**Kick-off: fixed-wing survey drone**

A college surveying club needs its own aircraft to map fields and riverbanks. It flies from a strip, so hovering isn't needed. The club has hand tools, a bench drill and a soldering iron, and does its own repairs. We build three a year.

**Flying**
- Take off and land on 60 m of mown grass, up to 30 mm high.
- Stall at 14 m/s or less. Cruise at 20 m/s for 25 minutes and reach 25 m/s.
- Take 4 g in a pull-up.
- Land at 1 m/s sink with drift: 160 N on one main ground contact, with a sideways part 0.3 times the upright part.

**Carrying**
- Weigh 4.3 kg ready to fly, plus 0.3 kg of further equipment on four M3 screws, 30.5 mm square.
- Use the club's 22.2 V, 6,300 mAh packs: 155 × 50 × 54 mm, 880 g. Propulsion may draw 1,700 W at peak.
- House its image computer: 100 × 79 mm, M3 holes at 86 × 58 mm.
- Give a fixed camera a clear 90° view ahead.

**Handling**
- Span at most 2.1 m, to fit the store. For the van, no dismantled piece may exceed 1,550 × 900 mm in plan.
- Without its battery, the airframe must survive 60 °C in a parked van.
- One outside switch must disconnect the battery. A short in the propulsion wiring must not take the flight controls down.

**Cost**
Aim for 7,000 euros of parts per aircraft, with any tooling spread over the first year's three.

**Making**
We have a small workshop with a lathe, a mill and assembly benches. Our usual suppliers cover composites, sheet metal, castings, plastic moulding, polymer and metal printing, machining, wood and foam cutting, wire forming, circuit boards, finishing and stock model-aircraft parts.

**Design reasoning**

Positions are in mm: x out from the centreline, y aft, z up from the thrust line.

**1. Wing enough for a short strip**
I size for 5.3 kg, or 52 N, because the parts add up to more than the target. A span of 1,900 mm gives about 0.48 m². With a lift coefficient of 1.2, stall is √(2 × 52 / (1.225 × 0.48 × 1.2)) = 12.1 m/s. A 1,600 mm wing would store more easily, but its induced drag would be (1.9/1.6)² = 1.4 times as high, which costs endurance.

**2. Two motors leave the nose to the camera**
A single nose propeller would turn in the camera's view. I put a motor on each wing, 311 mm out, with three-blade 11 inch propellers. At 38 A each they draw 2 × 38 × 22.2 = 1,687 W. Unequal thrust steers on the ground, so the tail wheel needs no steering.

**3. Feet outboard of the propellers**
Narrow legs under the fuselage would be lighter. With feet 150 mm out, though, a 10° bank lowers the propeller axis by 161 × tan 10° = 28 mm. I put the legs 399 mm out, so banking onto a foot raises that propeller. With the fuselage level, the blades clear the ground by 36 mm.

The feet are skids. Wheels would need brakes to stop as short. At a friction of 0.4, a skid stops from 14 m/s in 14² / (2 × 0.4 × 9.81) = 25 m.

Each leg is two truss plates of 2 mm carbon, held 25 mm apart by spacers. Aluminium sheet is cheaper to buy and cut, but four 7075 plates would add about 0.1 kg to an aircraft that is already too heavy, so weight decides.

**4. Carbon tubes carry, thin nylon gives the shape**
Moulded composite shells would be lighter, but their moulds would be paid for by three aircraft. PLA filament prints are cheap but soften in a 60 °C van. I choose sintered PA12: it needs no tooling, and loose powder supports the inner webs and servo bays. Skins are 0.8 mm on wing, tailplane and fin, and 0.9 mm on the wing and tailplane tips and most of the fuselage. The longest print is 379 mm.

At 4 g each wing lifts 104 N, about 450 mm out. The 15.9 × 14 mm joiner tube takes 104 × (450 − 71) = 39 N m where the fuselage hangs from it. With a section modulus of 157 mm³, that is 250 MPa, against about 600 MPa for such tube. An 18 × 16 mm main spar slides over the joiner.

**5. Landing twists the wing**
The foot stands ahead of the spar. The upright 153 N acts at a 77 mm lever and twists the wing with 12 N m. One round spar in a round hole can't take that twist, so the leg bears on the rear spar too, and 0.8 mm ribs on both sides of the leg join the webs of the main and rear spars. Skins, webs and ribs then work as a closed box.

**6. Wings off, tail on**
A one-piece wing would save joints but wouldn't fit the van. Each wing slides off the joiner after one M3 bolt is removed and its leads are unplugged under the hatch. The wing is then 870 mm long. The fuselage with its tail is 1,383 mm long over the pitot tube and 776 mm wide.

**7. Surfaces that one small servo can hold**
The rudder is the hardest to move. At 25 m/s, with a hinge coefficient of 0.25, it needs 383 Pa × 0.022 m² × 0.081 m × 0.25 = 0.17 N m. The 16 mm arm and 22 mm horn reduce this to 0.12 N m at the servo near neutral and about 0.14 N m at the worse end of travel. The servo gives 0.15 N m continuously and 0.45 N m at stall. All four servos are therefore the same. For the rudder that leaves only 7% on an assumed coefficient, so holding full travel continuously isn't shown. Its hinge moment must be measured; above the servo's rating, the rudder needs less travel or a stronger servo.

Surfaces turn on 3 mm carbon rods in bores drilled to 3.1 mm. A square bar joins the elevators, and a set screw in each half takes up the play.

**8. Warm motors on nylon**
Nylon creeps under screws when warm. Each motor is therefore screwed to a turned 6061 cup, 35 mm across, which reaches 13 mm into the nacelle. Four flats, 30 mm across, rest on printed pads and take the 0.7 N m peak torque. Four side screws, set with threadlocker, clamp the pads.

**9. One battery, separate faults**
The plus lead runs through a 100 A fuse and an outside rotary isolator to the power board. Each wing has its own 50 A fuse. The control regulators branch off ahead of those fuses, so they stay fed once a shorted wing's fuse has blown. Different plugs for 5, 6 and 12 V prevent crossed supplies.

Servo leads have a plug at the last joint and a loop of slack. The outer wing can be drawn 100 mm off before its servo is unplugged.

**10. How the pieces are made**
- Fuselage, wing and tail shells, formers, horns, feet and covers: sintered PA12. Long shells stand on end so that powder runs out; most visible pieces are painted.
- Leg plates: milled from carbon plate, with sealed edges.
- Motor mounts: turned, milled and tapped.
- Trays: laser-cut 3 mm plywood. Pads: laser-cut foam.
- Pushrods: bent 2 mm steel wire, threaded and zinc plated.
- Power board: four-layer heavy copper, assembled and soldered.
- Bought: tubes, motors, propellers, servos, controllers, electronics, connectors, tail wheel and fasteners.

**11. Order of assembly**
1. Drill the hinges and set the inserts. Bond the joiner in the centre section.
2. Fit the trays and antenna sockets, then bond the fuselage sections on their formers, laying the tail leads.
3. Fit the electronics through the hatch and canopy openings; they come out the same way.
4. Finish tailplane halves and fin on the bench, plug in their servos, slide them on and screw them. Clamp the elevators to their bar and fit the tail wheel.
5. Bond the inner panels to the main spars, and the middle and outer panels to the outer spars. Build the legs. Slide each onto its spars, plug in the aileron's servo, push the outer wing home and fit one panel screw.
6. Mount motors and controllers, then slide on and bolt the wings.
7. Strap in the battery, balance the aircraft and test the controls and isolator. Fit the propellers last.

For a damaged leg, remove the panel screw and draw off the outer wing. Screwed pieces need only the club's hand tools; how it mends a cracked bonded shell has to be worked out.

**12. Check against the memo**
- Strip of 60 m: to be tested. The estimated stop is 25 m.
- Grass of 30 mm: met in level attitude, with 36 mm under the blades. From about 4° nose down they would reach the grass, so the tail must be kept down when stopping.
- Stall: 12.1 m/s calculated; to be tested.
- Cruise and 25 m/s: to be tested.
- 25 minutes: to be tested. Using 80% of the pack, 112 Wh allows 269 W on average.
- 4.3 kg: missed. The estimate is 4.8 kg before leads and paint, with the carbon legs. The wing and tail shells must become wire-cut foam cores under glass cloth, which need no moulds, with printed fittings let in. Whether this saves the 0.5 kg plus the weight of leads, paint and backup pack, and at what cost, has to be worked out.
- Further equipment: the screw pattern is met, with four M3 inserts 30.5 mm square; flight with 0.3 kg is to be tested.
- Battery and computer: met; the battery tray takes 155 × 50 × 54 mm, and the computer's standoffs are set at 86 × 58 mm with room for its 100 × 79 mm.
- Propulsion power: 1,687 W at the pack's nominal voltage. A fresh pack gives up to 25.2 V, so the autopilot is set to throttle back above 1,700 W, which is 67 A at that voltage; to be tested.
- Camera view: met; the pitot tube stands about 50° off axis, outside the 45° needed to each side.
- 4 g: the joiner is calculated at 250 MPa; the printed joints are to be tested.
- Landing load: to be tested on leg and wing together.
- Span: met at 1,900 mm, against 2,100 mm allowed. Dismantled size: met at 1,383 × 776 mm, within 1,550 × 900 mm.
- 60 °C: PA12 suits it; the bonded joints and the glass-covered foam are to be tested.
- Battery switch: met; it opens the plus lead and is rated 100 A for an 80 A peak. It also cuts the controls, so it must never be turned in flight.
- Drive short: to be tested. A wing's 50 A fuse must blow before the 100 A main fuse.
- 7,000 euros: not costed; every made and bought part must be priced before release. Tool-free prints and stock tubes serve it; the carbon leg plates cost more than aluminium ones.

Three more weak spots remain. There is no second battery, so the controls die with the main supply and may drop out before a shorted wing's fuse blows. A small removable backup pack must carry autopilot and servos to a landing, and the outside switch must become a two-pole one that cuts it too; the size and weight of both have to be worked out. The pack has no cut-out, so the autopilot watches its voltage and turns home at 21 V, or 3.5 V a cell; a pack left switched on after landing can still be drained too far. A low-voltage alarm on its balance lead must be added. The control surfaces have no balance weights, so flutter must be checked as speed is raised in steps.

The backup pack with its two-pole switch, the low-voltage alarm and the lighter shells are not in the model that follows; all three changes hold up release.

design.py (build123d, millimetres) builds the pieces and their assembly, and ends with product, the parts list, where each made piece names the folder of its shop programs. Its other words: bodies: what moves as one, the first standing still; joins: how the copies of a body hold; joints: a tree, each at 0 in the pose drawn; stops: copies that meet at the end of a range; loops: pins that close a linkage; cables: drawn only; order: each copy with the way it comes from, and how far; show: about six seconds of the product at work; yearly: how many are made in a year; spec: the ratings, loads, sizes and flows of such a product; drives: what moves each axis; tools: tool points with their payload; balances: it walks, flies, swims or balances. Part 1 of 4:

FILE: design.py
"""A printed twin-motor fixed-wing aircraft on truss legs."""

import functools
import itertools
import math
from collections import namedtuple

from build123d import *


# The aircraft's own frame: x to the left wing, y aft, z up from the thrust line.
PITCH = 7.5  # nose up, standing on its feet and tail wheel
DATUM = (0, -8, 177)  # that frame's origin over the ground

WALL = 0.9  # fuselage
SKIN = 0.8  # flying surfaces
WEB = 0.8
WEB_LEAN = 35  # diagonal webs, from upright
EDGE = 1.2  # thickness of trailing edges
FIT = 0.3  # play of tubes and spigots in their seats
END_PLAY = 0.4  # at each end of a tube that is shut in
BOND, LAP = 0.15, 10  # glue line, and the lap of the bonded wing panels
GAP = 0.6  # round a control surface
LEAD_IN = 0.4
M3_CLEAR, HEAD_CLEAR, TAP_DRILL = 3.4, 6.4, 2.5
INSERT_D, INSERT_L, SHORT_INSERT_L = 4, 5, 3  # heat-set M3 inserts
SET_SCREW_L = 4
PILOT = 1.7  # for 2.2 mm tapping screws

# Fuselage: y, half width, belly, back, widest line, fullness above and below it (2 is an ellipse)
POD = [
    (-472, 0, -57, -57, -57, 2, 2),
    (-468, 13, -72, -39, -56, 2, 2),
    (-454, 27, -86, -18, -53, 2.1, 2.1),
    (-430, 40, -97, -3, -51, 2.2, 2.2),
    (-390, 53, -105, 10, -49, 2.3, 2.3),
    (-330, 63, -110, 19, -47, 2.4, 2.5),
    (-260, 68, -112, 24, -45, 2.4, 2.6),
    (-180, 70, -112, 27, -43, 2.4, 2.6),
    (-50, 70, -109, 31, -41, 2.5, 2.6),
    (100, 68, -104, 29, -39, 3.3, 2.6),
    (230, 63, -98, 26, -37, 3, 2.6),
    (360, 55, -91, 23, -34, 2.6, 2.5),
    (460, 47, -83, 21, -31, 2.4, 2.4),
    (580, 37, -68, 18, -27, 2.3, 2.3),
    (700, 27, -50, 14, -23, 2.3, 2.3),
    (780, 20, -41, 10, -21, 2.3, 2.3),
    (840, 13, -36, 2, -20, 2.2, 2.2),
    (862, 6, -31, -10, -21, 2, 2),
]
NOSE_TIP, TAIL_END = -470, 860
JOINTS = (-91, 288, 520)  # where the sections meet
FORMER_REACH, FORMER_WEB = 9, 6  # spigot into each section, depth of the ring
FORMER_SEAT, SHOULDER = 1, 1.2  # wall of the sections round it, and the shoulder that it stops on
CANOPY_SILL, CANOPY_BEND, CANOPY_R = -19, -300, 215  # its edge runs level, then curves up over the back
HATCH_PLAN = [(50, -76, 36), (50, 40, 100), (40, 100, 100), (40, 208, 24)]  # x, y, corner radius
LEDGE, LEDGE_WALL, SEAM = 5, 2.4, 0.3  # the rebate that the covers lie in
CANOPY_SCREWS = [(-430, -20), (-186, 17)]  # y, seat
HATCH_SCREW, HATCH_KNOB = (-60, 22), (190, 19)  # y, seat
COVER_GRIP, KNOB_GRIP = 3, 9  # thickness under those heads
KNOB_SLOT = 5.5  # the hatch's hole under the knob is a slot, fore and aft
DISH, DISH_SIZE = (-33, -128), (9, 15)  # oval recess behind the canopy: x, y; half axes
LENS_Z, LENS_D = -57, 22
CAMERA_Y, CAMERA_EARS = -451, 19
PORT, PORT_D, PORT_FLOOR = (-397, -65), 21, 40  # y, z; the left one carries the pitot holder
PITOT, PITOT_NOSE, PITOT_OUT = (64, -51), -452, 71  # x, z; front of the holder; free length of the tube
PITOT_PLUG, PITOT_PLUG_L, PITOT_BARB, HOSE_BEND = 8, 16, 6, 10  # the tube's rear end, which carries both hoses
SWITCH, SWITCH_SEAT = (-216, -54), -61  # y, z; x
SWITCH_D, SWITCH_BODY, SWITCH_FLANGE, SWITCH_PCD = 55, 36, 10, 47
KNOB_ANGLE = 30  # its grip leans forward when on
AIR_INLET, AIR_OUTLET = -372, 440  # slots in the belly
AERIAL = (48, 355, 6)  # seat of the rod antennas
AERIAL_KNUCKLE, AERIAL_L = 20, 162
AERIAL_WALL, SMA_THREAD, SMA_CRIMP = 3, 11, 10  # SMA bulkhead socket, put in from inside
AERIAL_LEANS = [(32, -2), (-44, 10)]  # outward and aft, set by hand
DIPOLE = (-105, 76, 23.5)
WHEEL_Y, WHEEL_D, WHEEL_W, FORK_GAP, FORK_T = 785, 40, 12, 14, 3

# Flying surfaces: station, leading edge (y, z), trailing edge (y, z), thickness, camber
WING = [(125, -26, -9, 272, -3, 42, 11), (880, 71, 13, 272, 17, 24, 7)]
WING_TIP = [WING[1], (896, 74, 14, 272, 18, 23, 7), (912, 80, 15, 272, 21, 21, 6), (927, 95, 18, 271, 26, 17, 4), (939, 126, 24, 270, 31, 12, 2), (947, 172, 31, 269, 36, 7, 1), (950, 228, 36, 268, 38, 3, 0)]
WING_ROOT = [(42, -72, -17, 280, -10, 60, 7), (52, -67, -16, 279, -8, 59, 7), (62, -57, -14, 277, -6, 55, 8), (72, -42, -12, 275, -5, 49, 9), (82, -35, -11, 274, -5, 46, 10), (103, -29, -10, 273, -4, 43, 11), WING[0]]
TAILPLANE = [(31, 680, -26, 857, -26, 18, 0), (325, 741, -26, 857, -26, 14, 0)]
TAIL_INCIDENCE = 2.5  # nose down about its spar: with the elevator neutral the aircraft trims at 20 m/s
TAILPLANE_TIP = [TAILPLANE[1], (345, 745, -26, 857, -26, 15, 0), (364, 752, -27, 857, -25, 15, 0), (377, 768, -27, 856, -24, 11, 0), (385, 800, -25, 855, -23, 6, 0), (388, 832, -23, 854, -22, 3, 0)]
FIN = [(27, 549, 0, 856, 0, 24, 0), (301, 701, 0, 856, 0, 15, 0)]
FIN_CAP = [FIN[1], (307, 705, 0, 856, 0, 14, 0), (313, 711, 0, 855, 0, 11, 0), (317, 728, 0, 853, 0, 4, 0)]
FIN_FOOT = -8  # the fin's stub begins inside the tail cone
ROOT, TIP = WING[0][0], WING[1][0]
LEG_IN, LEG_T, LEG_SPACER_L, PANEL_JOINT = 385, 2, 25, 669
LEG_OUT = LEG_IN + LEG_SPACER_L + 2 * LEG_T
RIB = 1.5  # closed ends
ROOT_WINDOWS = [(57, 3, 44, 26), (138, 4, 58, 22), (207, 2, 32, 10)]  # y, z, length, height; the wing's leads and plugs pass through
# A rib on each side of the leg joins the two spars' webs, so that the wing takes the leg's and the aileron's torque as a closed box
RIB_WINDOWS = [(113, 19, 9, 6), (138, 10, 20, 14), (213, 9, 26, 9)]  # y, z, length, height; for the powder, the servo's plug and a leg screw's head
INNER_NOSE_WINDOW, MIDDLE_NOSE_WINDOW = (41, 4, 32, 17), (56, 8, 42, 16)  # for the other screw's head, and for the inner panel's tongue

# Carbon tubes: y, z, diameter, bore, from, to
Tube = namedtuple("Tube", "y z d bore start end")
MAIN_SPAR = Tube(95, 11, 18, 16, ROOT + RIB, PANEL_JOINT - 5)
JOINER = Tube(MAIN_SPAR.y, MAIN_SPAR.z, 15.9, 14, -300, 300)
REAR_SPAR = Tube(180, 9, 8, 6, 80, 480)
OUTER_SPAR = Tube(120, 15, 8, 6, 585, 895)  # rises with the aileron's hinge
TAIL_SPAR = Tube(788, TAILPLANE[0][2], 6, 4, -340, 340)
TAIL_PIN = Tube(702, TAILPLANE[0][2], 3, 0, -55, 55)
FIN_POST = Tube(735, 0, 8, 6, -10, 307)
FIN_FRAME_FOOT = -23  # the fin post's frame stands on the ribs and upper skin of the tailplane's stubs
KNEE, KNEE_T = [(71, 2), (61, -26), (71, -76)], 1.4  # x, z; leads the joiner's web into the fuselage's side
HINGE_D, HINGE_SEAT = 3, 10  # hinge rods, and how deep their ends sit
HINGE_BORE = 3.1  # drilled through after printing
TORQUE_BAR, TORQUE_REACH, TORQUE_SCREW, TORQUE_TURN = 5, 52, 42, 45  # square joiner of the elevators; station and slant of its set screws

# Control surfaces: hinge line y, from, to, knuckles, station and y of the servo arm, its side, where the case lies from it
Flap = namedtuple("Flap", "surface y start end knuckles link arm side case rod")
AILERON = Flap(tuple(WING), 224, 501, 879, (610, 770), 565, 145, -1, -1, 78)
ELEVATOR = Flap(tuple(TAILPLANE), 812, 32, 324, (88, 230), 113, 733, -1, 1, 78)
RUDDER = Flap(tuple(FIN), 775, 28, 300, (65, 205), 95, 670, 1, 1, 104)
KNUCKLE_W, KNUCKLE_D = 8, 7
NOSE_RIB = 6.5  # the ribs of a control surface end so far behind its hinge
HORN_HOLE, HORN_T = (8, 22), 2.5  # aft of the hinge and out from it
HORN_ROOT, HORN_FOOT, HORN_SCREWS = (4, 17), (14, 1.5), (10, 4.3)  # from and to aft of the hinge; on the rudder: width, thickness; aft and to each side
SERVO = (32, 30, 10)  # along its shaft, across, thick
SERVO_OFFSET, SERVO_LUG, SERVO_NECK, ARM_R = 7, 18.5, 4, 16
SERVO_COVER = (36, 45, 1.2)
SERVO_DEPTH = 6.4  # from the skin to the servo's middle
FIN_SERVO_DEPTH, FIN_COVER_DEPTH, FIN_COVER_LIP = 8, 14.6, 8  # the rudder's servo goes in from the left side
FIN_WINDOW = (30, 20)  # its arm stands out of this on the right
ROD_D, ROD_OUT, ROD_LEG, ROD_BEND, ROD_THREAD, LINK_L = 2, 3.2, 8, 2, 16, 19

WING_BOLT, WING_BOLT_SEAT = (101, 15), 10  # x, y; z
WING_NUT_Z = -18  # the bolt's insert, set from below
TONGUE = (92, 24, -6, 4)  # inner end, width, bottom, top
PANEL_SCREW, PANEL_TONGUE = (424, 66, 1), 10  # x, y, seat: holds the outer wing and the leg on the spars
TIP_SCREWS = {AILERON: 168, ELEVATOR: 772, RUDDER: 748}  # y; each holds a tip, and so its hinge rod
TAILPLANE_SCREW = 765  # y; holds a tailplane half on its spar
TIP_SCREW_IN, TIP_SCREW_SEAT, TIP_TONGUE = 7, 1.6, (8, 5.5, 11.5)  # from the seam; width, from and to under the skin
LEAD_HOLE = 11  # passes a servo's plug
SERVO_PLUG, AILERON_PLUG = (28, 9, 4), (430, 138, 9)  # its size, and its place just outside the leg
FIN_SCREW, FIN_SCREW_SEAT = (36, 613), 10  # height, y; from the middle

# Propulsion
MOTOR_X, MOTOR_Y = 311, -12  # the motor's mounting face
NACELLE = [(-10, 19.5), (2, 20.5), (22, 20.5), (50, 17), (76, 8)]  # y, radius
MOTOR_D, MOTOR_HOLES = 38, [(9.5, 0), (-9.5, 0), (0, 12.5), (0, -12.5)]  # 19 x 25 mm motor pattern, M3
MOUNT_D, MOUNT_FLANGE, MOUNT_L, MOUNT_BORE, MOUNT_FLOOR, MOUNT_FIT = 35, 2, 15, 10, 4, 0.2
MOUNT_CUP, MOUNT_LOBE, MOUNT_LOBE_R, MOUNT_CHAMFER = 20, 10, 11, 0.5  # hollow, with room for the motor screws' heads
# Four flats of the mount lie on pads in the nacelle and take the motor's torque; a cap screw clamps each pad to its flat
MOUNT_CLOCK, MOUNT_FLAT, MOUNT_FLAT_L, MOUNT_SCREW_Z, MOUNT_GRIP = 45, 15, 9, -11, 2
PROP_SEAT, PROP_HUB, WASHER_T = 57, 13, 7
BLADE = [(8, 16, 20, 9), (22, 24, 36, 6), (45, 35, 32, 4), (70, 30, 22, 3), (100, 22, 16, 2), (128, 14, 12, 1), (139, 10, 11, 0.6)]  # radius, chord, twist, thickness
BLADE_ANGLES = (15, 39)  # left, right
ESC, ESC_SIZE, ESC_LUG = (258, 47, -2), (56, 26, 11), 17  # roof of its bay
MOTOR_PLUG, MOTOR_PLUG_PINS = (MOTOR_X, 3, -33), [(3.4, -1.5), (-3.4, -1.5), (0, 2)]

LEG_FRONT, LEG_REAR, LEG_HEEL, LEG_TOE = (12, -5), (252, 2), (64, -161), (22, -161)
LEG_STRUT, LEG_BRACE, LEG_CORNER = 13, 12, 2
LEG_BRACES = [((226, -4), (26, -95)), ((19, -8), (110, -108))]
LEG_WINDOW = (-6, -145)  # top and bottom of the openings
LEG_SPACERS = [(26, -95), (110, -108), (76, -72), (44, 6), (207, 9)]  # the last two pass through the rib
LEG_LIGHTENING = [(PANEL_SCREW[1], 9, 30, 16), (140, 10, 60, 18)]  # y, z, length, height; for the inner panel's tongue and the servo lead
FOOT_BOLTS = [(y, -153) for y in (31, 43, 55)]
FOOT_FRONT, FOOT_TOP = 7, -146

# Inside
TRAY_T = 3
BATTERY_TRAY = (-392, -144, 30, 44, -90)  # from, to, half widths, top
AVIONICS_TRAY = (-76, 270, 48, 42, -75)
BATTERY_TRAY_SCREWS = [(s * x, y) for x, y in ((24, -358), (34, -204)) for s in (1, -1)]
AVIONICS_TRAY_SCREWS = [(s * 25, y) for y in (-45, 164) for s in (1, -1)]
BATTERY, BATTERY_Y, PAD_T = (50, 155, 54), -274, 2
STRAPS, STRAP_W, STRAP_T = (-312, -244), 20, 1.5
SADDLE_Z, SADDLE_W, SADDLE_T = -61, 16, 2  # the battery leads are tied to it
MAIN_LEAD, WING_LEAD, SUPPLY_CORE, SIGNAL_CORE = 5, 4.4, 1.6, 1.1  # 10, 12 and 22 AWG, and thin-wall wire
BATTERY_PLUG = (44, -243, -56)
BALANCE_PLUG, BALANCE_PLUG_SIZE = (-10, -333), (19, 7, 4)
FUSE_Y, AIRSPEED_Y = -160, -378
BOARD, BOARD_R, BOARD_Y, BOARD_T, STANDOFF = (86, 84), 3, 5, 1.6, 10
BOARD_HOLES = [(x, y) for x in (38, -38) for y in (37, -37)]
XT90, XT90_PITCH, XT90_HOLE, XT90_REACH = (21, 10), 10.9, 3.8, 24.6  # XT90PW: section; its pins, and its mouth from them
XT90_PIN, XT90_GRIP = 4.5, 0.04  # its split pins press in the plug's sleeves, and hold it
XT60, XT60_PITCH, XT60_HOLE, XT60_BODY, XT60_PLUG_L = (15.5, 8.1), 7.2, 4.5, 8, 16
INLET_Y, OUTLET = -26, (33.5, -24.5)  # the board's XT90, and its XT60 for each wing
BOARD_PLUGS, BOARD_PLUG_Y = {"autopilot": -27, "servos A": -11.5, "servos B": 8, "computer": 21, "video": 29.6}, 36.5
COMPUTER, COMPUTER_Y = (79, 100), 105
COMPUTER_HOLES = [(x, y) for x in (29, -29) for y in (43, -43)]  # the carrier's 86 x 58 pattern
STANDOFFS = [(x, y + BOARD_Y) for x, y in BOARD_HOLES] + [(x, y + COMPUTER_Y) for x, y in COMPUTER_HOLES]
AUTOPILOT, AUTOPILOT_Y = (84, 44, 16), 194
AUTOPILOT_PORTS, COMPUTER_PORTS = (-35, -25, -15, -5, 5, 15, 25, 35), (-18, -6, 6, 18)
RECEIVER, RADIO_Y = (-24, 226), 251
GNSS = (0, 256, -12)
PAYLOAD, PAYLOAD_PITCH = (0, 85, -106), 30.5  # hardpoint under the balance point: four M3 on the 30.5 mm equipment square
PAYLOAD_SCREWS = [(x * PAYLOAD_PITCH / 2, PAYLOAD[1] + y * PAYLOAD_PITCH / 2, PAYLOAD[2]) for x in (1, -1) for y in (1, -1)]

# Canopy bracket
BRACKET_Z, BRACKET_T, BRACKET_TOP = 19, 3, 57
BRACKET_PLAN = [(13, -352), (23.5, -312), (23.5, -276)]
BRACKET_PLATE, BRACKET_SCREWS = -290, (-321, -300)
FPV, FPV_SIZE = (-342, 37), 19  # y, z of its clamping screws
MUSHROOM_Y, FPV_LEAD = -282, (-9, -309)
VIDEO, VIDEO_SIZE, VIDEO_SCREW = (0, -245, 15), (36, 28, 9), 10  # the transmitter hangs under the canopy
CANOPY_PLUG, CANOPY_PLUG_SIZE = (31, -290, -16), (20, 6, 4)

AIR = Pos(DATUM) * Rot(-PITCH, 0, 0)
UPRIGHT = Rot(0, -90, 0)  # the fin is drawn lying, like a wing
TAIL = Pos(0, TAIL_SPAR.y, TAIL_SPAR.z) * Rot(TAIL_INCIDENCE, 0, 0) * Pos(0, -TAIL_SPAR.y, -TAIL_SPAR.z)  # the tailplane is drawn level
UP, DOWN, LEFT, RIGHT, AFT, FORE = (Vector(v) for v in ((0, 0, 1), (0, 0, -1), (1, 0, 0), (-1, 0, 0), (0, 1, 0), (0, -1, 0)))
LOW = (Align.CENTER, Align.CENTER, Align.MIN)
HIGH = (Align.CENTER, Align.CENTER, Align.MAX)


# Plain bodies and places


def brick(x0, x1, y0, y1, z0, z1):
    (x0, x1), (y0, y1), (z0, z1) = sorted((x0, x1)), sorted((y0, y1)), sorted((z0, z1))
    return Solid.make_box(x1 - x0, y1 - y0, z1 - z0, Plane((x0, y0, z0)))


def peg(a, b, d):
    way = Vector(b) - Vector(a)
    return Solid.make_cylinder(d / 2, way.length, Plane(a, z_dir=way))


def bore(mouth, floor, d):
    """A hole with a lead-in at its mouth."""
    way = (Vector(floor) - Vector(mouth)).normalized()
    return peg(mouth, floor, d) + Solid.make_cone(d / 2 + LEAD_IN + 0.1, d / 2 - 0.1, LEAD_IN + 0.2, Plane(Vector(mouth) - way * 0.1, z_dir=way))


def window(x0, x1, y, z, long, high):
    """A slot with round ends through a rib."""
    with BuildPart() as slot:
        with BuildSketch(Plane.YZ.offset(x0)):
            with Locations((y, z)):
                SlotOverall(long, high)
        extrude(amount=x1 - x0)
    return slot.part


def insert_hole(mouth, way, depth=INSERT_L + 1.5):
    return peg(mouth, Vector(mouth) + way * depth, INSERT_D)


def at(origin, z=UP, x=None):
    return Location(Plane(origin, x_dir=x, z_dir=z))


def flipped(v):
    return Vector(-Vector(v).X, Vector(v).Y, Vector(v).Z)


def across(place):
    """The same place on the other side, for a piece that is symmetric about its own XZ plane."""
    plane = Plane(place)
    return at(flipped(plane.origin), flipped(plane.z_dir), flipped(plane.x_dir))


def both(*places):
    return [*places, *map(across, places)]


def between(rows, run, s):
    """The row at s, on curves through rows that stand at the places run. They never overshoot a row."""
    k = max(i for i in range(len(rows) - 1) if run[i] <= s)
    step, sizes = run[k + 1] - run[k], []
    t = (s - run[k]) / step
    for column in zip(*rows):
        rates = [(b - a) / (q - p) for a, b, p, q in zip(column, column[1:], run, run[1:])]
        slopes = [rates[0], *(2 * a * b / (a + b) if a * b > 0 else 0 for a, b in zip(rates, rates[1:])), rates[-1]]
        sizes.append((1 + 2 * t) * (1 - t) ** 2 * column[k] + t * t * (3 - 2 * t) * column[k + 1] + t * (1 - t) * step * ((1 - t) * slopes[k] - t * slopes[k + 1]))
    return sizes


def ground(y):
    """The height of the ground in the aircraft's frame."""
    return (y * math.sin(math.radians(PITCH)) - DATUM[2]) / math.cos(math.radians(PITCH))


WHEEL_Z = ground(WHEEL_Y) + WHEEL_D / 2 / math.cos(math.radians(PITCH))


# The fuselage's shape


@functools.cache
def pod_row(y):
    """The fuselage's sizes at y, on a curve that rounds the nose."""
    return between(POD, [math.sqrt(row[0] - POD[0][0]) for row in POD], math.sqrt(y - POD[0][0]))[1:]


def pod_section(y, wall, moved_to=None, within=None):
    """The fuselage's outline at y, less a wall, and no larger than at the station within."""
    (half, belly, back, widest, above, below), other = pod_row(y), pod_row(within or y)
    half, belly, back = min(half, other[0]), max(belly, other[1]), min(back, other[2])
    inset = [wall * math.hypot(1, b - a) for a, b in zip(pod_row(y - 0.5), pod_row(y + 0.5))]
    points = []
    for k in range(24):
        s, c = math.sin((k + 0.5) * math.pi / 12), -math.cos((k + 0.5) * math.pi / 12)
        high, n = (back - widest - inset[2], above) if c > 0 else (widest - belly - inset[1], below)
        r = (abs(s) ** n + abs(c) ** n) ** (-1 / n)
        points.append(Vector((half - inset[0]) * r * s, moved_to or y, widest + high * r * c))
    return Wire([Edge.make_spline(points, periodic=True, parameters=list(range(25)))])


@functools.cache
def pod(y0, y1, wall=0):
    """The fuselage between two stations; with a wall, the room inside it."""
    a, b = ((y - POD[0][0]) ** 0.7 for y in (y0, y1))  # the sections lie closer toward the nose
    count = max(12, round((b - a) * 0.4))
    return Solid.make_loft([pod_section(POD[0][0] + (a + (b - a) * k / count) ** (1 / 0.7), wall) for k in range(count + 1)])


def lap_section(y, way, wall, past=0):
    """The outline at the end of a former, aft (way 1) or ahead of the joint at y. It passes the mouth at y."""
    far = y + way * FORMER_REACH
    return pod_section(far, wall, far + way * past, within=y)


def former_seat(y, way):
    """The room for a former in the section that lies that way from the joint at y, and the throat of its shoulder."""
    throat = Solid.extrude(Face(lap_section(y, way, FORMER_SEAT + SHOULDER, -0.5)), AFT * way * (SHOULDER + 1.5))
    return [Solid.make_loft([pod_section(y, FORMER_SEAT, y - way * 0.2), lap_section(y, way, FORMER_SEAT, 0.1)], ruled=True), throat]


def behind_seat(y, way):
    return y + way * (FORMER_REACH + SHOULDER + 0.3)


def dish(grow):
    with BuildPart() as oval:
        with BuildSketch(Plane.XY.offset(5)):
            with Locations(DISH):
                Ellipse(DISH_SIZE[0] + grow, DISH_SIZE[1] + grow)
        extrude(amount=40)
    return oval.part


def canopy_opening(grow):
    """All that lies above the canopy's edge."""
    centre, r = Vector(-100, CANOPY_BEND, CANOPY_SILL + CANOPY_R), CANOPY_R + grow
    arc = [centre + Vector(0, math.sin(a), -math.cos(a)) * r for a in (0, 0.45, 0.9)]
    corners = [arc[2], Vector(-100, NOSE_TIP - 20, arc[2].Z), Vector(-100, NOSE_TIP - 20, arc[0].Z), arc[0]]
    return Solid.extrude(Face(Wire([Edge.make_three_point_arc(*arc), *Wire.make_polygon(corners, close=False).edges()])), LEFT * 200)


def hatch_opening(grow):
    """All that lies above the hatch's outline."""
    with BuildPart() as opening:
        with BuildSketch(Plane.XY.offset(1)) as plan:
            Polygon(*[(x, y) for x, y, _ in HATCH_PLAN], *[(-x, y) for x, y, _ in HATCH_PLAN[::-1]], align=None)
            for x, y, r in HATCH_PLAN:
                fillet([v for v in plan.vertices() if abs(abs(v.X) - x) + abs(v.Y - y) < 0.01], r)
            if grow:
                offset(amount=grow)
        extrude(amount=50)
    return opening.part


def floor_frames(tray, screws):
    """Cross frames under a tray, with a boss for each of its screws."""
    top = tray[4] - TRAY_T
    frames = [brick(-80, 80, y - 0.7, y + 0.7, -130, top) - peg((0, y - 2, top - 2), (0, y + 2, top - 2), 16) for y in sorted({y for _, y in screws})]
    return frames + [peg((x, y, -130), (x, y, top), 8) for x, y in screws]


def joiner_knees():
    """The fuselage hangs from the wing joiner by these."""
    with BuildPart() as knees:
        with BuildSketch(Plane.XZ.offset(-JOINER.y)):
            Polygon(*KNEE, align=None)
        extrude(amount=KNEE_T / 2, both=True)
        mirror(about=Plane.YZ)
    return knees.solids()


def cover_tab(y, seat, root):
    """A tab under a cover's screw, hung from the roof at y = root."""
    way = math.copysign(1, root - y)
    return brick(-6, 6, y - way * 6, root, seat - 6, seat) + brick(-6, 6, root - way * 8, root, seat - 1, 45)


def belly_slots(y):
    return [brick(x - 2.5, x + 2.5, y - 9, y + 9, pod_row(y)[1] - 10, pod_row(y)[1] + 9) for x in (-13, -5, 5, 13)]


def switch_screws(x):
    return [Vector(x, SWITCH[0] + SWITCH_PCD / 2 * math.sin(a), SWITCH[1] + SWITCH_PCD / 2 * math.cos(a)) for a in (0, math.tau / 3, -math.tau / 3)]


def bracket_plan(grow):
    with BuildSketch() as plan:
        Polygon(*BRACKET_PLAN, *[(-x, y) for x, y in BRACKET_PLAN[::-1]], align=None)
        fillet(plan.vertices(), 3)
        if grow:
            offset(amount=grow)
    return plan.sketch


# The shape of wing, tailplane and fin


def station(surface, s):
    """The row of a straight-tapered surface at s."""
    a, b = surface
    return tuple(p + (q - p) * (s - a[0]) / (b[0] - a[0]) for p, q in zip(a, b))


def contour(row, u, side):
    """The point at the share u of the chord: side 1 on top, -1 below, 0 on the camber line (NACA four-digit form)."""
    s, y0, z0, y1, z1, thick, camber = row
    half = 5 * thick * (0.2969 * u**0.5 - 0.126 * u - 0.3516 * u**2 + 0.2843 * u**3 - 0.1036 * u**4) + u * EDGE / 2
    bow = camber * (1 - ((u - 0.4) / (0.4 if u < 0.4 else 0.6)) ** 2)
    return Vector(s, y0 + (y1 - y0) * u, z0 + (z1 - z0) * u + bow + side * half)


def on_skin(surface, s, y, side):
    row = station(surface, s)
    return contour(row, (y - row[1]) / (row[3] - row[1]), side)


def aerofoil(row, wall=0, end=1):
    """The outline of a surface as far aft as the share end of its chord, less a wall."""
    shares = [end * (1 - math.cos(math.pi * k / 24)) for k in range(13)]
    points = [contour(row, shares[abs(k)], math.copysign(1, -k)) for k in range(-12, 13)]
    ways = [(b - a).normalized() for a, b in zip(points[:1] + points, points[1:] + points[-1:])]
    points = [p + LEFT.cross(w) * wall for p, w in zip(points, ways)]
    return Wire([Edge.make_spline(points, parameters=list(range(25))), Edge.make_line(points[-1], points[0])])


def lofted(rows, wall=0, end=1):
    return Solid.make_loft([aerofoil(row, wall, end) for row in rows], ruled=len(rows) == 2)


def evened(rows, count=14):
    """The rows of a tip or a root at even steps along it."""
    run = [0, *itertools.accumulate(math.hypot(b[0] - a[0], (b[1] - a[1]) / 3) for a, b in zip(rows, rows[1:]))]
    return [between(rows, run, run[-1] * k / count) for k in range(count + 1)]


def panel(surface, s0, s1, wall=0):
    """A straight-tapered stretch of a surface; with a wall, the room inside it."""
    return lofted([station(surface, s0), station(surface, s1)], wall, 0.95 if wall else 1)


def web(surface, s0, s1, y0, y1=None, lean=0):
    """A web along the span, from y0 to y1."""
    a, b = on_skin(surface, s0 - 3, y0, 0), on_skin(surface, s1 + 3, y1 or y0, 0)
    up = Vector(0, math.sin(math.radians(lean)), math.cos(math.radians(lean)))
    side = LEFT.cross(up) * WEB / 2
    return Solid.extrude(Face(Wire.make_polygon([a + up * 40 + side, a + up * 40 - side, a - up * 40 - side, a - up * 40 + side])), b - a)


def hinge(flap, s):
    """The point of a hinge line at s, and the radius of the control surface's nose there."""
    ends = [[on_skin(flap.surface, e, flap.y, side) for side in (1, -1)] for e in (flap.start, flap.end)]
    top, bottom = (a + (b - a) * ((s - flap.start) / (flap.end - flap.start)) for a, b in zip(*ends))
    return (top + bottom) / 2, (top.Z - bottom.Z) / 2


def hinge_axis(flap):
    return (hinge(flap, flap.end)[0] - hinge(flap, flap.start)[0]).normalized()


def on_tube(tube, s):
    rise = hinge_axis(AILERON).Z / hinge_axis(AILERON).X if tube is OUTER_SPAR else 0
    return Vector(s, tube.y, tube.z + rise * (s - tube.start))


def sleeve(tube, s0, s1):
    return peg(on_tube(tube, s0), on_tube(tube, s1), tube.d + FIT + 2 * WEB)


def seat(tube, mouth, floor):
    return bore(on_tube(tube, mouth), on_tube(tube, floor), tube.d + FIT)


def hinge_boss(flap, s0, s1):
    a = hinge(flap, (s0 + s1) / 2)[0]
    return brick(s0, s1, a.Y - 4, a.Y + 4, a.Z - 20, a.Z + 20)


def hinge_seat(flap, mouth, floor):
    return bore(hinge(flap, mouth)[0], hinge(flap, floor)[0], HINGE_D + FIT)


def cove(flap, s0, s1, grow=0):
    """The room that a control surface swings in."""
    outlines = []
    for s in (s0, s1):
        centre, r = hinge(flap, s)
        lip, radius = 0.65 * r + grow, r + GAP + grow
        high = math.sqrt(radius**2 - lip**2)
        corners = [centre + Vector(0, y, z) for y, z in ((-lip, -high), (-lip, -40), (120, -40), (120, 40), (-lip, 40), (-lip, high))]
        outlines.append(Wire([Edge.make_three_point_arc(corners[-1], centre + FORE * radius, corners[0]), *Wire.make_polygon(corners, close=False).edges()]))
    return Solid.make_loft(outlines, ruled=True)


def knuckles(flap, s0, s1):
    """The lugs between two stations that carry the hinge rod."""
    lugs = []
    for s in (s for s in flap.knuckles if s0 < s < s1):
        (centre, r), half = hinge(flap, s), hinge_axis(flap) * (KNUCKLE_W / 2)
        root = brick(s - KNUCKLE_W / 2 + 0.3, s + KNUCKLE_W / 2 - 0.3, centre.Y - r - GAP - 0.6, centre.Y, centre.Z - 2.5, centre.Z + 2.5)
        lugs.append(peg(centre - half, centre + half, KNUCKLE_D) + root - bore(centre + half, centre - half * 1.1, HINGE_BORE))
    return lugs


def knuckle_ribs(flap):
    """Ribs that lead the knuckles' loads into both skins."""
    return [brick(s - 0.8, s + 0.8, flap.y - hinge(flap, s)[1] - 8, flap.y, -60, 60) for s in flap.knuckles]


def tip_fixing(flap):
    """Where a tip's screw enters the lower skin (of the fin, the left one): z points out, and x to the tip."""
    axis = hinge_axis(flap)
    return at(on_skin(flap.surface, flap.surface[1][0] - TIP_SCREW_IN, TIP_SCREWS[flap], -1), -axis.cross(AFT), axis)


def tailplane_fixing():
    """The same at the root of the left tailplane: x points to the tail cone."""
    return at(on_skin(TAILPLANE, TAILPLANE[0][0] + TIP_SCREW_IN, TAILPLANE_SCREW, -1), DOWN, RIGHT)


def screw_boss(fixing):
    half = TIP_TONGUE[0] / 2
    return fixing * brick(-5, TIP_SCREW_IN + 2, -half, half, -TIP_TONGUE[1], 4)


def screw_hole(fixing):
    return [fixing * peg((0, 0, 4), (0, 0, -deep), d) for d, deep in ((2.5, TIP_TONGUE[1] + 1), (4.8, TIP_SCREW_SEAT))]


def screw_tongue(place):
    """The tongue that a tip, or the tail cone, reaches into a panel with, and the web behind it."""
    wide, near, far = TIP_TONGUE
    tongue = brick(-4.5, TIP_SCREW_IN + 0.7, -wide / 2, wide / 2, -far, -near)
    tongue = tongue.chamfer(0.8, None, tongue.faces().sort_by(Axis.X)[0].edges()) - peg((0, 0, 0), (0, 0, -far - 1), PILOT)
    return place * tongue, place * brick(0, TIP_SCREW_IN + 9, -1, 1, -40, 20)


def flap_body(flap, s0, s1, wall=0):
    """A control surface: a round nose about the hinge and two flat flanks. With a wall, the room inside it."""
    outlines = []
    for s in (s0, s1):
        centre, r = hinge(flap, s)
        chord = contour(station(flap.surface, s), 1, 0) - centre
        aft = chord.normalized()
        up, sine = LEFT.cross(aft), (r - EDGE / 2) / chord.length
        tail, half = ((r - wall - 0.35) / sine, 0.35) if wall else (chord.length, EDGE / 2)
        upper, lower = (centre + (aft * sine + up * (k * math.sqrt(1 - sine**2))) * (r - wall) for k in (1, -1))
        corners = [lower, centre + aft * tail - up * half, centre + aft * tail + up * half, upper]
        outlines.append(Wire([Edge.make_three_point_arc(upper, centre - aft * (r - wall), lower), *Wire.make_polygon(corners, close=False).edges()]))
    return Solid.make_loft(outlines, ruled=True)


def cover_sizes(flap):
    """How far a servo's cover lies from the servo's middle, and how far it reaches on over the arm."""
    return (FIN_COVER_DEPTH, FIN_COVER_LIP) if flap is RUDDER else (SERVO_DEPTH, 0)


def linkage(flap):
    """The places of a servo, its cover, arm, rod and horn."""
    axis, pivot = hinge_axis(flap), hinge(flap, flap.link)[0]
    out = axis.cross(AFT) * flap.side
    middle, s = flap.arm + flap.case * SERVO_OFFSET, flap.link - SERVO_NECK - SERVO[0] / 2
    front, centre, rear = (on_skin(flap.surface, s, middle + k * SERVO_COVER[1] / 2, flap.side) for k in (-1, 0, 1))
    along = (rear - front - axis * (rear - front).dot(axis)).normalized()
    normal = axis.cross(along) * flap.side
    case = (front + rear + centre * 2) / 4 - normal * (FIN_SERVO_DEPTH if flap is RUDDER else SERVO_DEPTH)
    case += axis * ((pivot - case).dot(axis) - SERVO_NECK - SERVO[0] / 2)
    shaft = case + axis * (SERVO_NECK + SERVO[0] / 2) - along * (flap.case * SERVO_OFFSET)
    crank = shaft + out * ARM_R
    eye = pivot + AFT * HORN_HOLE[0] + out * HORN_HOLE[1]
    run, cover = (eye - crank).normalized(), at(case, -normal if flap is RUDDER else normal, axis)
    return {
        "pivot": at(pivot, axis, out), "cover": cover, "servo": at(shaft, axis, along * flap.case), "arm": at(shaft, axis, out),
        "screws": [cover * Pos(0, k * SERVO_LUG, cover_sizes(flap)[0] - 2) for k in (1, -1)],
        "rod": at(crank + axis * ROD_OUT, axis, run), "keeper": at(crank - axis * 1.2, -axis, run),
        "horn": at(pivot - axis * (HORN_T / 2), out, AFT), "ball": at(eye + axis * ROD_OUT, axis, -run), "nut": at(eye - axis * HORN_T, -axis, run),
        "lock": at(eye + axis * ROD_OUT - run * LINK_L, -run, axis),
        "lead": at(case - axis * (SERVO[0] / 2), -axis, along),
    }


def servo_block(flap, floor=6.5):
    """What stands round a servo: a ledge for its cover, the walls of its bay, and bosses for its screws."""
    depth, lip = cover_sizes(flap)
    return linkage(flap)["cover"] * (brick(-20, 20 + lip, -24.5, 24.5, depth - 2.7, 25) + [brick(-18.2, 25, -18.2, 18.2, -floor, 25), brick(-5.6, 5.6, -23.2, 23.2, -max(floor, 10.5), 25)])


def servo_bay(flap):
    """Pockets for the case, its lugs, the cover, the arm and the lead."""
    places, (long, wide, thick), (depth, lip) = linkage(flap), SERVO, cover_sizes(flap)
    pockets = [
        brick(-long / 2 - 1, long / 2 + 1, -wide / 2 - 0.4, wide / 2 + 0.4, -thick / 2 - 0.3, 20),
        brick(-4.4, 4.4, -SERVO_LUG - 3.4, SERVO_LUG + 3.4, -1, 20),
        brick(-SERVO_COVER[0] / 2 - SEAM, SERVO_COVER[0] / 2 + lip + SEAM, -SERVO_COVER[1] / 2 - SEAM, SERVO_COVER[1] / 2 + SEAM, depth - SERVO_COVER[2] - SEAM, 20),
        peg((-long / 2, 0, 0), (-23, 0, 0), LEAD_HOLE - 1),
        *(peg((0, k * SERVO_LUG, 0), (0, k * SERVO_LUG, -6.9 if lip else -9.1), PILOT) for k in (1, -1)),
    ]
    swing = [brick(-depth if lip else -4.5, 20, -10, 10, -SERVO_NECK - 0.5, 3.5)]
    if lip:
        swing.append(brick(4, 20, -FIN_WINDOW[0] / 2, FIN_WINDOW[0] / 2, ROD_OUT - 1 - FIN_WINDOW[1] / 2, ROD_OUT - 1 + FIN_WINDOW[1] / 2))
    return [*(places["cover"] * p for p in pockets), *(places["arm"] * p for p in swing)]


def hinge_bearings(flap):
    """From and to, the cheeks on both sides of each knuckle, in which a control surface bears on its rod."""
    notch = KNUCKLE_W / 2 + GAP
    return [cheek for s in flap.knuckles for cheek in ((s - notch - 2, s - notch), (s + notch, s + notch + 2))]


def control_surface(flap, horn=True, root=RIB, root_aft=NOSE_RIB):
    """A shell that is open from end to end behind its hinge, so that the powder is blown out. Ribs fill its nose at its ends, at its knuckles and under its horn."""
    cheeks, middle, half = hinge_bearings(flap), flap.link - HORN_T / 2, HORN_FOOT[0] / 2 if flap is RUDDER else HORN_T / 2 + 2
    ribs = [(flap.start - 2, flap.start + root, root_aft), (flap.end - RIB, flap.end + 2, NOSE_RIB), *((a[0], b[1], NOSE_RIB) for a, b in zip(cheeks[::2], cheeks[1::2]))]
    ribs += [(middle - half, middle + half, HORN_ROOT[1] + 2)] * horn
    passed = [(flap.end - RIB, flap.end), *[(middle - half, middle + half)] * horn, *[(flap.start, flap.start + root)] * (flap is not ELEVATOR)]
    with BuildPart() as surface:
        add(flap_body(flap, flap.start, flap.end))
        add(flap_body(flap, flap.start - 1, flap.end + 1, SKIN) - [brick(a, b, flap.y - 20, flap.y + aft, -60, 60) for a, b, aft in ribs], mode=Mode.SUBTRACT)
        for s in flap.knuckles:
            add(brick(s - KNUCKLE_W / 2 - GAP, s + KNUCKLE_W / 2 + GAP, flap.y - 20, flap.y + KNUCKLE_D / 2 + 1.5, -60, 60), mode=Mode.SUBTRACT)
        add([bore(hinge(flap, b)[0], hinge(flap, a - 0.5)[0], HINGE_BORE) for a, b in cheeks], mode=Mode.SUBTRACT)
        add([hinge_seat(flap, b, a - 0.5) for a, b in passed], mode=Mode.SUBTRACT)
        if horn:
            add(linkage(flap)["horn"] * brick(HORN_ROOT[0] - 0.1, HORN_ROOT[1] + 0.1, -HORN_T / 2 - 0.2, HORN_T / 2 + 0.2, -2, 20), mode=Mode.SUBTRACT)
    return surface.part


def horn_foot():
    """The middle of the rudder horn's foot, on the rudder's flank, in the horn's own frame."""
    centre, r = hinge(RUDDER, RUDDER.link - HORN_T / 2)
    slope = math.asin((r - EDGE / 2) / (FIN[0][3] - centre.Y))
    return Pos(HORN_SCREWS[0], 0, r / math.cos(slope) - HORN_SCREWS[0] * math.tan(slope)) * Rot(0, math.degrees(slope), 0)


def horn_screws():
    return [horn_foot() * Pos(0, k * HORN_SCREWS[1], HORN_FOOT[1]) for k in (1, -1)]


# Fuselage


def make_nose():
    end, (front, rear) = JOINTS[0], CANOPY_SCREWS
    switch, plug = Vector(SWITCH_SEAT, *SWITCH), BATTERY_PLUG
    tabs = [brick(-60, 60, front[0] - 5, front[0] + 5, front[1] - 6, front[1]), cover_tab(*rear, -162)]
    fittings = [
        *floor_frames(BATTERY_TRAY, BATTERY_TRAY_SCREWS),
        *(peg((k * CAMERA_EARS, NOSE_TIP, LENS_Z), (k * CAMERA_EARS, CAMERA_Y, LENS_Z), 6) for k in (1, -1)),
        *(peg((k * (PORT_FLOOR - 1.5), *PORT), (k * 70, *PORT), PORT_D + 3) for k in (1, -1)),
        peg(switch + LEFT * 6, switch + RIGHT * 20, SWITCH_D + 3),
        Pos(plug) * (brick(-6.6, 6.6, 6, 18, -12.1, 12.1) + brick(6, 40, -10, 34, -0.8, 0.8) - brick(-5.2, 5.2, 0, 20, -10.7, 10.7) - brick(5, 8, -11, 6, -2, 2)),  # holds the battery socket
    ]
    room = pod(NOSE_TIP + 7, behind_seat(end, -1), WALL) - canopy_opening(LEDGE) - dish(1.5) + pod(NOSE_TIP + 10, end - 20, LEDGE_WALL) - tabs - fittings
    with BuildPart() as nose:
        add(pod(NOSE_TIP, end))
        add([room, *former_seat(end, -1)], mode=Mode.SUBTRACT)
        add([recess - pod(NOSE_TIP + 8, end - 10, WALL + SEAM) for recess in (canopy_opening(0), dish(0))], mode=Mode.SUBTRACT)
        add(canopy_opening(-LEDGE) - tabs, mode=Mode.SUBTRACT)
        add(peg((0, NOSE_TIP - 5, LENS_Z), (0, CAMERA_Y - 1, LENS_Z), LENS_D), mode=Mode.SUBTRACT)
        add([peg((k * PORT_FLOOR, *PORT), (k * 70, *PORT), PORT_D) for k in (1, -1)], mode=Mode.SUBTRACT)
        add(peg((PORT_FLOOR - 3, *PORT), (PORT_FLOOR + 1, *PORT), 14), mode=Mode.SUBTRACT)  # for the pitot hoses
        add([peg(switch, switch + RIGHT * 20, SWITCH_D + 2 * SEAM), bore(switch, switch + LEFT * 10, SWITCH_BODY + 2 * SEAM)], mode=Mode.SUBTRACT)
        add([
            *(insert_hole(p, LEFT, 8) for p in switch_screws(SWITCH_SEAT)),
            *(insert_hole((0, y, z), DOWN) for y, z in CANOPY_SCREWS),
            *(insert_hole((x, y, BATTERY_TRAY[4] - TRAY_T), DOWN) for x, y in BATTERY_TRAY_SCREWS),
            *(peg((k * CAMERA_EARS, CAMERA_Y, LENS_Z), (k * CAMERA_EARS, CAMERA_Y - 5.5, LENS_Z), PILOT) for k in (1, -1)),
        ], mode=Mode.SUBTRACT)
        add(belly_slots(AIR_INLET), mode=Mode.SUBTRACT)
    return nose.part


def make_centre_section():
    start, end = JOINTS[:2]
    bolt_x, bolt_y = WING_BOLT
    tongue_x, tongue_w, tongue_low, tongue_top = TONGUE
    stub_rows = evened(WING_ROOT)
    stub = lofted(stub_rows)
    inner_rows = [(x, y + 1, *rest) for x, y, *rest in stub_rows]  # the wall stays whole where the root flares
    stub_room = (lofted(inner_rows, WALL + 0.1, 0.96) & brick(46, ROOT - RIB, -100, 300, -60, 60)) - [
        brick(tongue_x - 3, ROOT, bolt_y - tongue_w / 2 - 2, bolt_y + tongue_w / 2 + 2, tongue_low - 2, tongue_top + 2),
        peg((bolt_x, bolt_y, -50), (bolt_x, bolt_y, 50), 10),
        sleeve(REAR_SPAR, REAR_SPAR.start - 3, ROOT),
        *(brick(70, ROOT, tube.y - KNEE_T / 2, tube.y + KNEE_T / 2, -60, 60) for tube in (JOINER, REAR_SPAR)),
    ]
    tabs = [cover_tab(*HATCH_SCREW, HATCH_PLAN[0][1] - 5), cover_tab(*HATCH_KNOB, HATCH_PLAN[-1][1] + 5), sleeve(JOINER, -ROOT, ROOT)]
    room = pod(behind_seat(start, 1), behind_seat(end, -1), WALL) + [stub_room, stub_room.mirror(Plane.YZ)] - hatch_opening(LEDGE) + pod(start + 4, end - 40, LEDGE_WALL)
    room -= [*tabs, *floor_frames(AVIONICS_TRAY, AVIONICS_TRAY_SCREWS), Pos(DIPOLE) * brick(-6, 6, -10, 8, -1.5, 10)]
    room -= [brick(-80, 80, y - 0.6, y + 0.6, -130, z + 14) for x, y, z in PAYLOAD_SCREWS if x > 0]  # frames over the hardpoint
    room -= joiner_knees()
    root_holes = [
        seat(REAR_SPAR, ROOT, REAR_SPAR.start - END_PLAY),
        brick(tongue_x - 1, ROOT + 1, bolt_y - tongue_w / 2 - SEAM, bolt_y + tongue_w / 2 + SEAM, tongue_low - 0.2, tongue_top + 0.2),
        *(window(ROOT - RIB - 0.5, ROOT + 1, *sizes) for sizes in ROOT_WINDOWS),
        peg((bolt_x, bolt_y, -50), (bolt_x, bolt_y, 50), M3_CLEAR),
        peg((bolt_x, bolt_y, WING_BOLT_SEAT), (bolt_x, bolt_y, 50), HEAD_CLEAR),
        peg((bolt_x, bolt_y, -50), (bolt_x, bolt_y, WING_NUT_Z + INSERT_L), INSERT_D),
    ]
    with BuildPart() as centre:
        add(pod(start, end))
        add([stub, stub.mirror(Plane.YZ)])
        add([room, *former_seat(start, 1), *former_seat(end, -1)], mode=Mode.SUBTRACT)
        add([peg(p, Vector(p) + UP * 8, 8) for p in PAYLOAD_SCREWS])
        add(hatch_opening(0) - pod(start + 2, end - 30, WALL + SEAM), mode=Mode.SUBTRACT)
        add(hatch_opening(-LEDGE) - tabs, mode=Mode.SUBTRACT)
        add(seat(JOINER, ROOT, -ROOT - 1), mode=Mode.SUBTRACT)
        add(root_holes + [hole.mirror(Plane.YZ) for hole in root_holes], mode=Mode.SUBTRACT)
        add([Pos(DIPOLE) * brick(-4.2, 4.2, -8.2, 6.2, 0, 10), peg(DIPOLE, Vector(DIPOLE) + DOWN * 3, 4)], mode=Mode.SUBTRACT)
        add([
            *(insert_hole((0, y, z), DOWN) for y, z in (HATCH_SCREW, HATCH_KNOB)),
            *(insert_hole((x, y, AVIONICS_TRAY[4] - TRAY_T), DOWN) for x, y in AVIONICS_TRAY_SCREWS),
            *(insert_hole(p, UP) for p in PAYLOAD_SCREWS),
        ], mode=Mode.SUBTRACT)
    return centre.part


def make_rear_section():
    start, end = JOINTS[1:]
    with BuildPart() as rear:
        add(pod(start, end))
        add([pod(behind_seat(start, 1), behind_seat(end, -1), WALL), *former_seat(start, 1), *former_seat(end, -1)], mode=Mode.SUBTRACT)
        for seat_plane in map(Plane, both(at(AERIAL, LEFT, AFT))):
            with BuildSketch(seat_plane):
                Circle(7.5)
            extrude(amount=-12)
            with BuildSketch(seat_plane):
                Circle(6.5)
            extrude(amount=10, mode=Mode.SUBTRACT)
            with BuildSketch(seat_plane.offset(-AERIAL_WALL)):  # keeps the socket's hexagon from turning
                RegularPolygon((8 + FIT) / 2, 6, major_radius=False)
            extrude(amount=-15, mode=Mode.SUBTRACT)
            add(seat_plane * bore((0, 0, -AERIAL_WALL), (0, 0, 1), 6.5), mode=Mode.SUBTRACT)  # SMA bulkhead
        add(belly_slots(AIR_OUTLET), mode=Mode.SUBTRACT)
    return rear.part

def make_tail_cone():
    start, fin_root, side = JOINTS[2], FIN[0][0], TAILPLANE[0][0]
    stub_rows = [(k * side, *TAILPLANE[0][1:]) for k in (-1, 1)]
    stub_room = [(k * (side - 2), *TAILPLANE[0][1:]) for k in (-1, 1)]
    fin_stub = [(FIN_FOOT, JOINTS[2] + 12, *FIN[0][2:]), FIN[0]]
    axle, fork_root = Vector(0, WHEEL_Y, WHEEL_Z), Vector(0, WHEEL_Y + 18, TAIL_SPAR.z - 3)
    fin_lead, stab_lead = (UPRIGHT * linkage(RUDDER)["lead"]).position, linkage(ELEVATOR)["lead"].position
    tongues, backings = zip(*(screw_tongue(TAIL * fixing) for fixing in both(tailplane_fixing())))
    room = pod(behind_seat(start, 1), TAIL_END - 22, WALL) + UPRIGHT * lofted([station(fin_stub, FIN_FOOT + 1), station(fin_stub, fin_root - 2)], WALL, 0.9) + TAIL * lofted(stub_room, WALL, 0.88)
    room -= [
        sleeve(TAIL_SPAR, -side, side), TAIL * sleeve(TAIL_PIN, -side, side), *backings,
        UPRIGHT * sleeve(FIN_POST, FIN_POST.start - 3, fin_root), brick(-40, 40, FIN_POST.y - 0.7, FIN_POST.y + 0.7, FIN_FRAME_FOOT, fin_root),
        UPRIGHT * hinge_boss(RUDDER, fin_root - HINGE_SEAT - 2, fin_root),
        brick(-40, 40, fork_root.Y - 8, fork_root.Y + 3, -60, TAIL_SPAR.z + 2),
    ]
    with BuildPart() as cone:
        add(pod(start, TAIL_END))
        add([UPRIGHT * lofted(fin_stub), TAIL * lofted(stub_rows)])
        add([room, *former_seat(start, 1)], mode=Mode.SUBTRACT)
        add(tongues)  # for the tailplanes' screws
        with BuildSketch(Plane.XY.offset(fin_root)):  # tongue for the fin's screw
            with Locations((0, FIN_SCREW[1])):
                RectangleRounded(6, 16, 1)
        extrude(amount=16)
        add(peg(axle + LEFT * (FORK_GAP / 2), axle + RIGHT * (FORK_GAP / 2), WHEEL_D + 4), mode=Mode.SUBTRACT)
        for x in (FORK_GAP / 2, -FORK_GAP / 2 - FORK_T):
            with BuildSketch(Plane.YZ.offset(x)):
                SlotCenterPoint(((axle.Y + fork_root.Y) / 2, (axle.Z + fork_root.Z) / 2), (axle.Y, axle.Z), 10)
            extrude(amount=FORK_T)
        add([
            seat(TAIL_SPAR, side, -side - 1), TAIL * seat(TAIL_PIN, side, -side - 1),
            TAIL * peg(hinge(ELEVATOR, -side - 1)[0], hinge(ELEVATOR, side + 1)[0], 8.5),
            UPRIGHT * seat(FIN_POST, fin_root, FIN_POST.start - 1), UPRIGHT * hinge_seat(RUDDER, fin_root, fin_root - HINGE_SEAT - 0.5),
            peg(axle + LEFT * 20, axle + RIGHT * 20, M3_CLEAR), peg((-5, FIN_SCREW[1], FIN_SCREW[0]), (5, FIN_SCREW[1], FIN_SCREW[0]), M3_CLEAR),
            peg((0, fin_lead.Y, fin_root - 4), (0, fin_lead.Y, fin_root + 1), 12), TAIL * peg((4 - side, stab_lead.Y, TAIL_SPAR.z), (-side - 1, stab_lead.Y, TAIL_SPAR.z), LEAD_HOLE),
        ], mode=Mode.SUBTRACT)
    return cone.part


def former(y):
    """A ring that is bonded into two sections and lines them up."""
    def ring(wall, past):
        return Solid.make_loft([lap_section(y, -1, wall, past), pod_section(y, wall), lap_section(y, 1, wall, past)], ruled=True)

    with BuildPart() as frame:
        add(ring(FORMER_SEAT + BOND, 0))
        add(ring(FORMER_SEAT + BOND + WALL, 0.5) - brick(-90, 90, y + 0.3, y + 1.7, -130, 50), mode=Mode.SUBTRACT)
        add(Solid.extrude(Face(pod_section(y, FORMER_WEB, y - 0.5)), AFT * 3), mode=Mode.SUBTRACT)
    return frame.part


def cross_bar(y, y0, y1, z0, z1):
    """A bar from wall to wall of the former at y."""
    return brick(-90, 90, y0, y1, z0, z1) & Solid.extrude(Face(pod_section(y, FORMER_SEAT + 0.7, y - FORMER_REACH)), AFT * 2 * FORMER_REACH)


def make_front_former():
    y = JOINTS[0]
    with BuildPart() as frame:
        add(former(y))
        add(cross_bar(y, y - 2.5, y + 2.2, SADDLE_Z - 4, SADDLE_Z))
        with BuildSketch(Plane.XY.offset(SADDLE_Z)):  # saddle for the battery leads
            with Locations((0, y + 6)):
                Rectangle(SADDLE_W, 12)
        extrude(amount=-SADDLE_T)
    return frame.part


def make_rear_former():
    y, z = JOINTS[1], GNSS[2]
    with BuildPart() as frame:
        add(former(y))
        add(cross_bar(y, y - 3.8, y + 2.2, z - 6, z))
        with BuildSketch(Plane.XY.offset(z)) as shelf:  # for the satellite receiver
            with Locations((0, (GNSS[1] - 24 + y + 1) / 2)):
                Rectangle(48, y + 1 - GNSS[1] + 24)
            fillet(shelf.vertices().group_by(Axis.Y)[0], 12)
        extrude(amount=-1.5)
        for x in (-15, 12.5):
            with BuildSketch(Plane.YZ.offset(x)):
                Polygon((GNSS[1] - 20, z - 1), (GNSS[1] - 20, z - 2), (y - 3, z - 6), (y - 3, z - 1), align=None)
            extrude(amount=2.5)
    return frame.part


def make_tail_former():
    return former(JOINTS[2])


def make_canopy():
    outside, video_screws = pod(NOSE_TIP, JOINTS[0]), [Vector(VIDEO) + AFT * k * VIDEO_SCREW for k in (1, -1)]
    bosses = [*(peg((0, y, z - 1), (0, y, z + 30), 9.2) for y, z in CANOPY_SCREWS), *(peg(p, p + UP * 20, 6) for p in video_screws)]
    with BuildPart() as canopy:
        add(outside & canopy_opening(-SEAM) + [peg((0, y, z), (0, y, z + 20), 9) for y, z in CANOPY_SCREWS])
        add(pod(NOSE_TIP + 7, JOINTS[0] + 1, WALL) - bosses, mode=Mode.SUBTRACT)
        extrude(Pos(0, 0, BRACKET_Z) * bracket_plan(1.5), -8)  # level pad for the bracket
        extrude(Pos(0, 0, BRACKET_Z) * bracket_plan(SEAM), 10, mode=Mode.SUBTRACT)
        extrude(Pos(0, 0, BRACKET_Z - 1.5) * bracket_plan(0), -7, mode=Mode.SUBTRACT)
        add([peg((0, y, BRACKET_Z - 7), (0, y, BRACKET_Z), 8) for y in BRACKET_SCREWS])
        for y, z in CANOPY_SCREWS:
            add([peg((0, y, z - 1), (0, y, 50), M3_CLEAR), peg((0, y, z + COVER_GRIP), (0, y, 50), HEAD_CLEAR)], mode=Mode.SUBTRACT)
            add(peg((0, y, z - 2), (0, y, z), 9.6), mode=Mode.SUBTRACT)
        add([
            *(insert_hole((0, y, BRACKET_Z), DOWN, 8) for y in BRACKET_SCREWS),
            *(peg((x, y, BRACKET_Z - 3), (x, y, BRACKET_Z + 1), 6) for x, y in (FPV_LEAD, (0, MUSHROOM_Y))),
            *(peg(p, p + UP * 7.6, PILOT) for p in video_screws),
        ], mode=Mode.SUBTRACT)
    return canopy.part


def make_hatch():
    (screw_y, screw_z), (knob_y, knob_z) = HATCH_SCREW, HATCH_KNOB
    with BuildPart() as hatch:
        add(pod(*JOINTS[:2]) & hatch_opening(-SEAM))
        add(pod(JOINTS[0] - 1, JOINTS[1] + 1, WALL) - peg((0, screw_y, screw_z), (0, screw_y, 50), 9), mode=Mode.SUBTRACT)
        add(peg((0, knob_y, knob_z), (0, knob_y, knob_z + KNOB_GRIP), 10))
        with BuildSketch():
            with Locations((0, screw_y)):
                Circle(M3_CLEAR / 2)
            with Locations((0, knob_y)):
                SlotOverall(KNOB_SLOT, M3_CLEAR, rotation=90)
        extrude(amount=50, mode=Mode.SUBTRACT)
        add(peg((0, screw_y, screw_z + COVER_GRIP), (0, screw_y, 50), HEAD_CLEAR), mode=Mode.SUBTRACT)
    return hatch.part


def make_camera_bracket():
    half, floor = BRACKET_PLAN[-1][0], BRACKET_Z + BRACKET_T
    with BuildPart() as bracket:
        extrude(Pos(0, 0, BRACKET_Z) * bracket_plan(0), BRACKET_T)
        with BuildSketch(Plane.XZ.offset(-BRACKET_PLATE)) as plate:
            with Locations((0, (floor + BRACKET_TOP) / 2)):
                Rectangle(2 * half, BRACKET_TOP - floor)
            fillet(plate.vertices().group_by(Axis.Y)[-1], 1.5)
            with Locations((-11, 48), (11, 48)):
                Circle(5.5, mode=Mode.SUBTRACT)
            with Locations((0, 46)):
                SlotOverall(8, 4, mode=Mode.SUBTRACT)
            with Locations(*[(x, 31.5) for x in (-15, -5, 5, 15)]):
                SlotOverall(16, 6.5, rotation=90, mode=Mode.SUBTRACT)
        extrude(amount=BRACKET_T)
        for x in (half - 2.5, -half):
            with BuildSketch(Plane.YZ.offset(x)):  # stays
                Polygon((BRACKET_PLATE - 21, floor), (BRACKET_PLATE - 15, floor), (BRACKET_PLATE - 1, BRACKET_TOP - 12), (BRACKET_PLATE - 1, BRACKET_TOP - 2), (BRACKET_PLATE - 3, BRACKET_TOP - 2), align=None)
            extrude(amount=2.5)
        for x in (FPV_SIZE / 2, -FPV_SIZE / 2 - 2.5):
            with BuildSketch(Plane.YZ.offset(x)):  # cheeks for the camera
                with Locations((FPV[0], (floor + FPV[1]) / 2)):
                    Rectangle(14, FPV[1] - floor)
                with Locations(FPV):
                    Circle(7)
                    Circle(1.2, mode=Mode.SUBTRACT)
            extrude(amount=2.5)
        with BuildSketch(Plane.XY.offset(BRACKET_TOP)) as shelf:
            with Locations((0, MUSHROOM_Y - 1)):
                Rectangle(14, 2 * (MUSHROOM_Y - 1 - BRACKET_PLATE))
            fillet(shelf.vertices().group_by(Axis.Y)[-1], 5)
            with Locations((0, MUSHROOM_Y)):
                Circle(3.25, mode=Mode.SUBTRACT)  # SMA bulkhead
        extrude(amount=-2.5)
        with BuildSketch(Plane.XY.offset(BRACKET_Z)):
            with Locations(*[(0, y) for y in BRACKET_SCREWS]):
                Circle(M3_CLEAR / 2)
            with Locations(FPV_LEAD, (0, MUSHROOM_Y)):
                Circle(3)
        extrude(amount=BRACKET_T, mode=Mode.SUBTRACT)
    return bracket.part


def hose_way():
    """Corners of the hoses' way through the pitot holder: straight aft, then down into the hollow of its stem."""
    corner = Vector(PITOT[0], PORT[0] - 1, PITOT[1])
    return Vector(PITOT[0], PITOT_NOSE, PITOT[1]), corner, Vector(PITOT[0] - 6, corner.Y, PORT[1] + 2)


def pitot_clamp():
    """Where the set screw bears on the pitot tube, from below."""
    return at((PITOT[0], PITOT_NOSE + PITOT_PLUG_L / 2, PITOT[1] - PITOT_PLUG / 2), DOWN)


def set_screw_hole(clamp):
    return clamp * peg((0, 0, -1), (0, 0, 9), INSERT_D)


def make_pitot_holder():
    """The hoses are pushed through from the front, put on the tube outside, and drawn in with it."""
    x, z = PITOT
    with BuildPart() as holder:
        add(peg((x, PITOT_NOSE, z), (x, PORT[0] + 7, z), 18))
        chamfer(holder.edges().filter_by(GeomType.CIRCLE), 3)
        with BuildSketch(Plane.YZ.offset(PORT_FLOOR)):
            with Locations(PORT):
                Circle((PORT_D - FIT) / 2)
        extrude(amount=x + 3 - PORT_FLOOR)
        chamfer(holder.faces().sort_by(Axis.X)[0].edges(), LEAD_IN)
        add(peg((PORT_FLOOR, *PORT), (x + 1, *PORT), 17), mode=Mode.SUBTRACT)
        with BuildLine():
            FilletPolyline(*hose_way(), radius=HOSE_BEND)
        with BuildSketch(Plane(hose_way()[0], z_dir=AFT)):
            Circle((PITOT_PLUG + FIT) / 2)
        sweep(mode=Mode.SUBTRACT)
        chamfer(holder.faces().sort_by(Axis.Y)[0].inner_wires()[0].edges(), LEAD_IN)
        add(set_screw_hole(pitot_clamp()), mode=Mode.SUBTRACT)
    return holder.part


def tray_plan(tray, screws):
    start, end, front, rear, _ = tray
    with BuildSketch() as plan:
        Polygon((front, start), (max(front, rear), start + 90), (max(front, rear), end - 90), (rear, end), (-rear, end), (-max(front, rear), end - 90), (-max(front, rear), start + 90), (-front, start), align=None)
        fillet(plan.vertices().group_by(Axis.Y)[0] + plan.vertices().group_by(Axis.Y)[-1], 6)
        with Locations(*screws):
            Circle(M3_CLEAR / 2, mode=Mode.SUBTRACT)
    return plan.sketch


def make_battery_tray():
    with BuildPart() as tray:
        with BuildSketch():
            add(tray_plan(BATTERY_TRAY, BATTERY_TRAY_SCREWS))
            with Locations(*[(k * (BATTERY[0] / 2 + 1.5), y) for k in (1, -1) for y in STRAPS]):
                SlotOverall(STRAP_W + 5, 3, rotation=90, mode=Mode.SUBTRACT)
            with Locations((0, STRAPS[0] - 31), (0, sum(STRAPS) / 2), (0, STRAPS[1] + 36)):
                RectangleRounded(30, 36, 6, mode=Mode.SUBTRACT)
        extrude(amount=TRAY_T)
    return tray.part
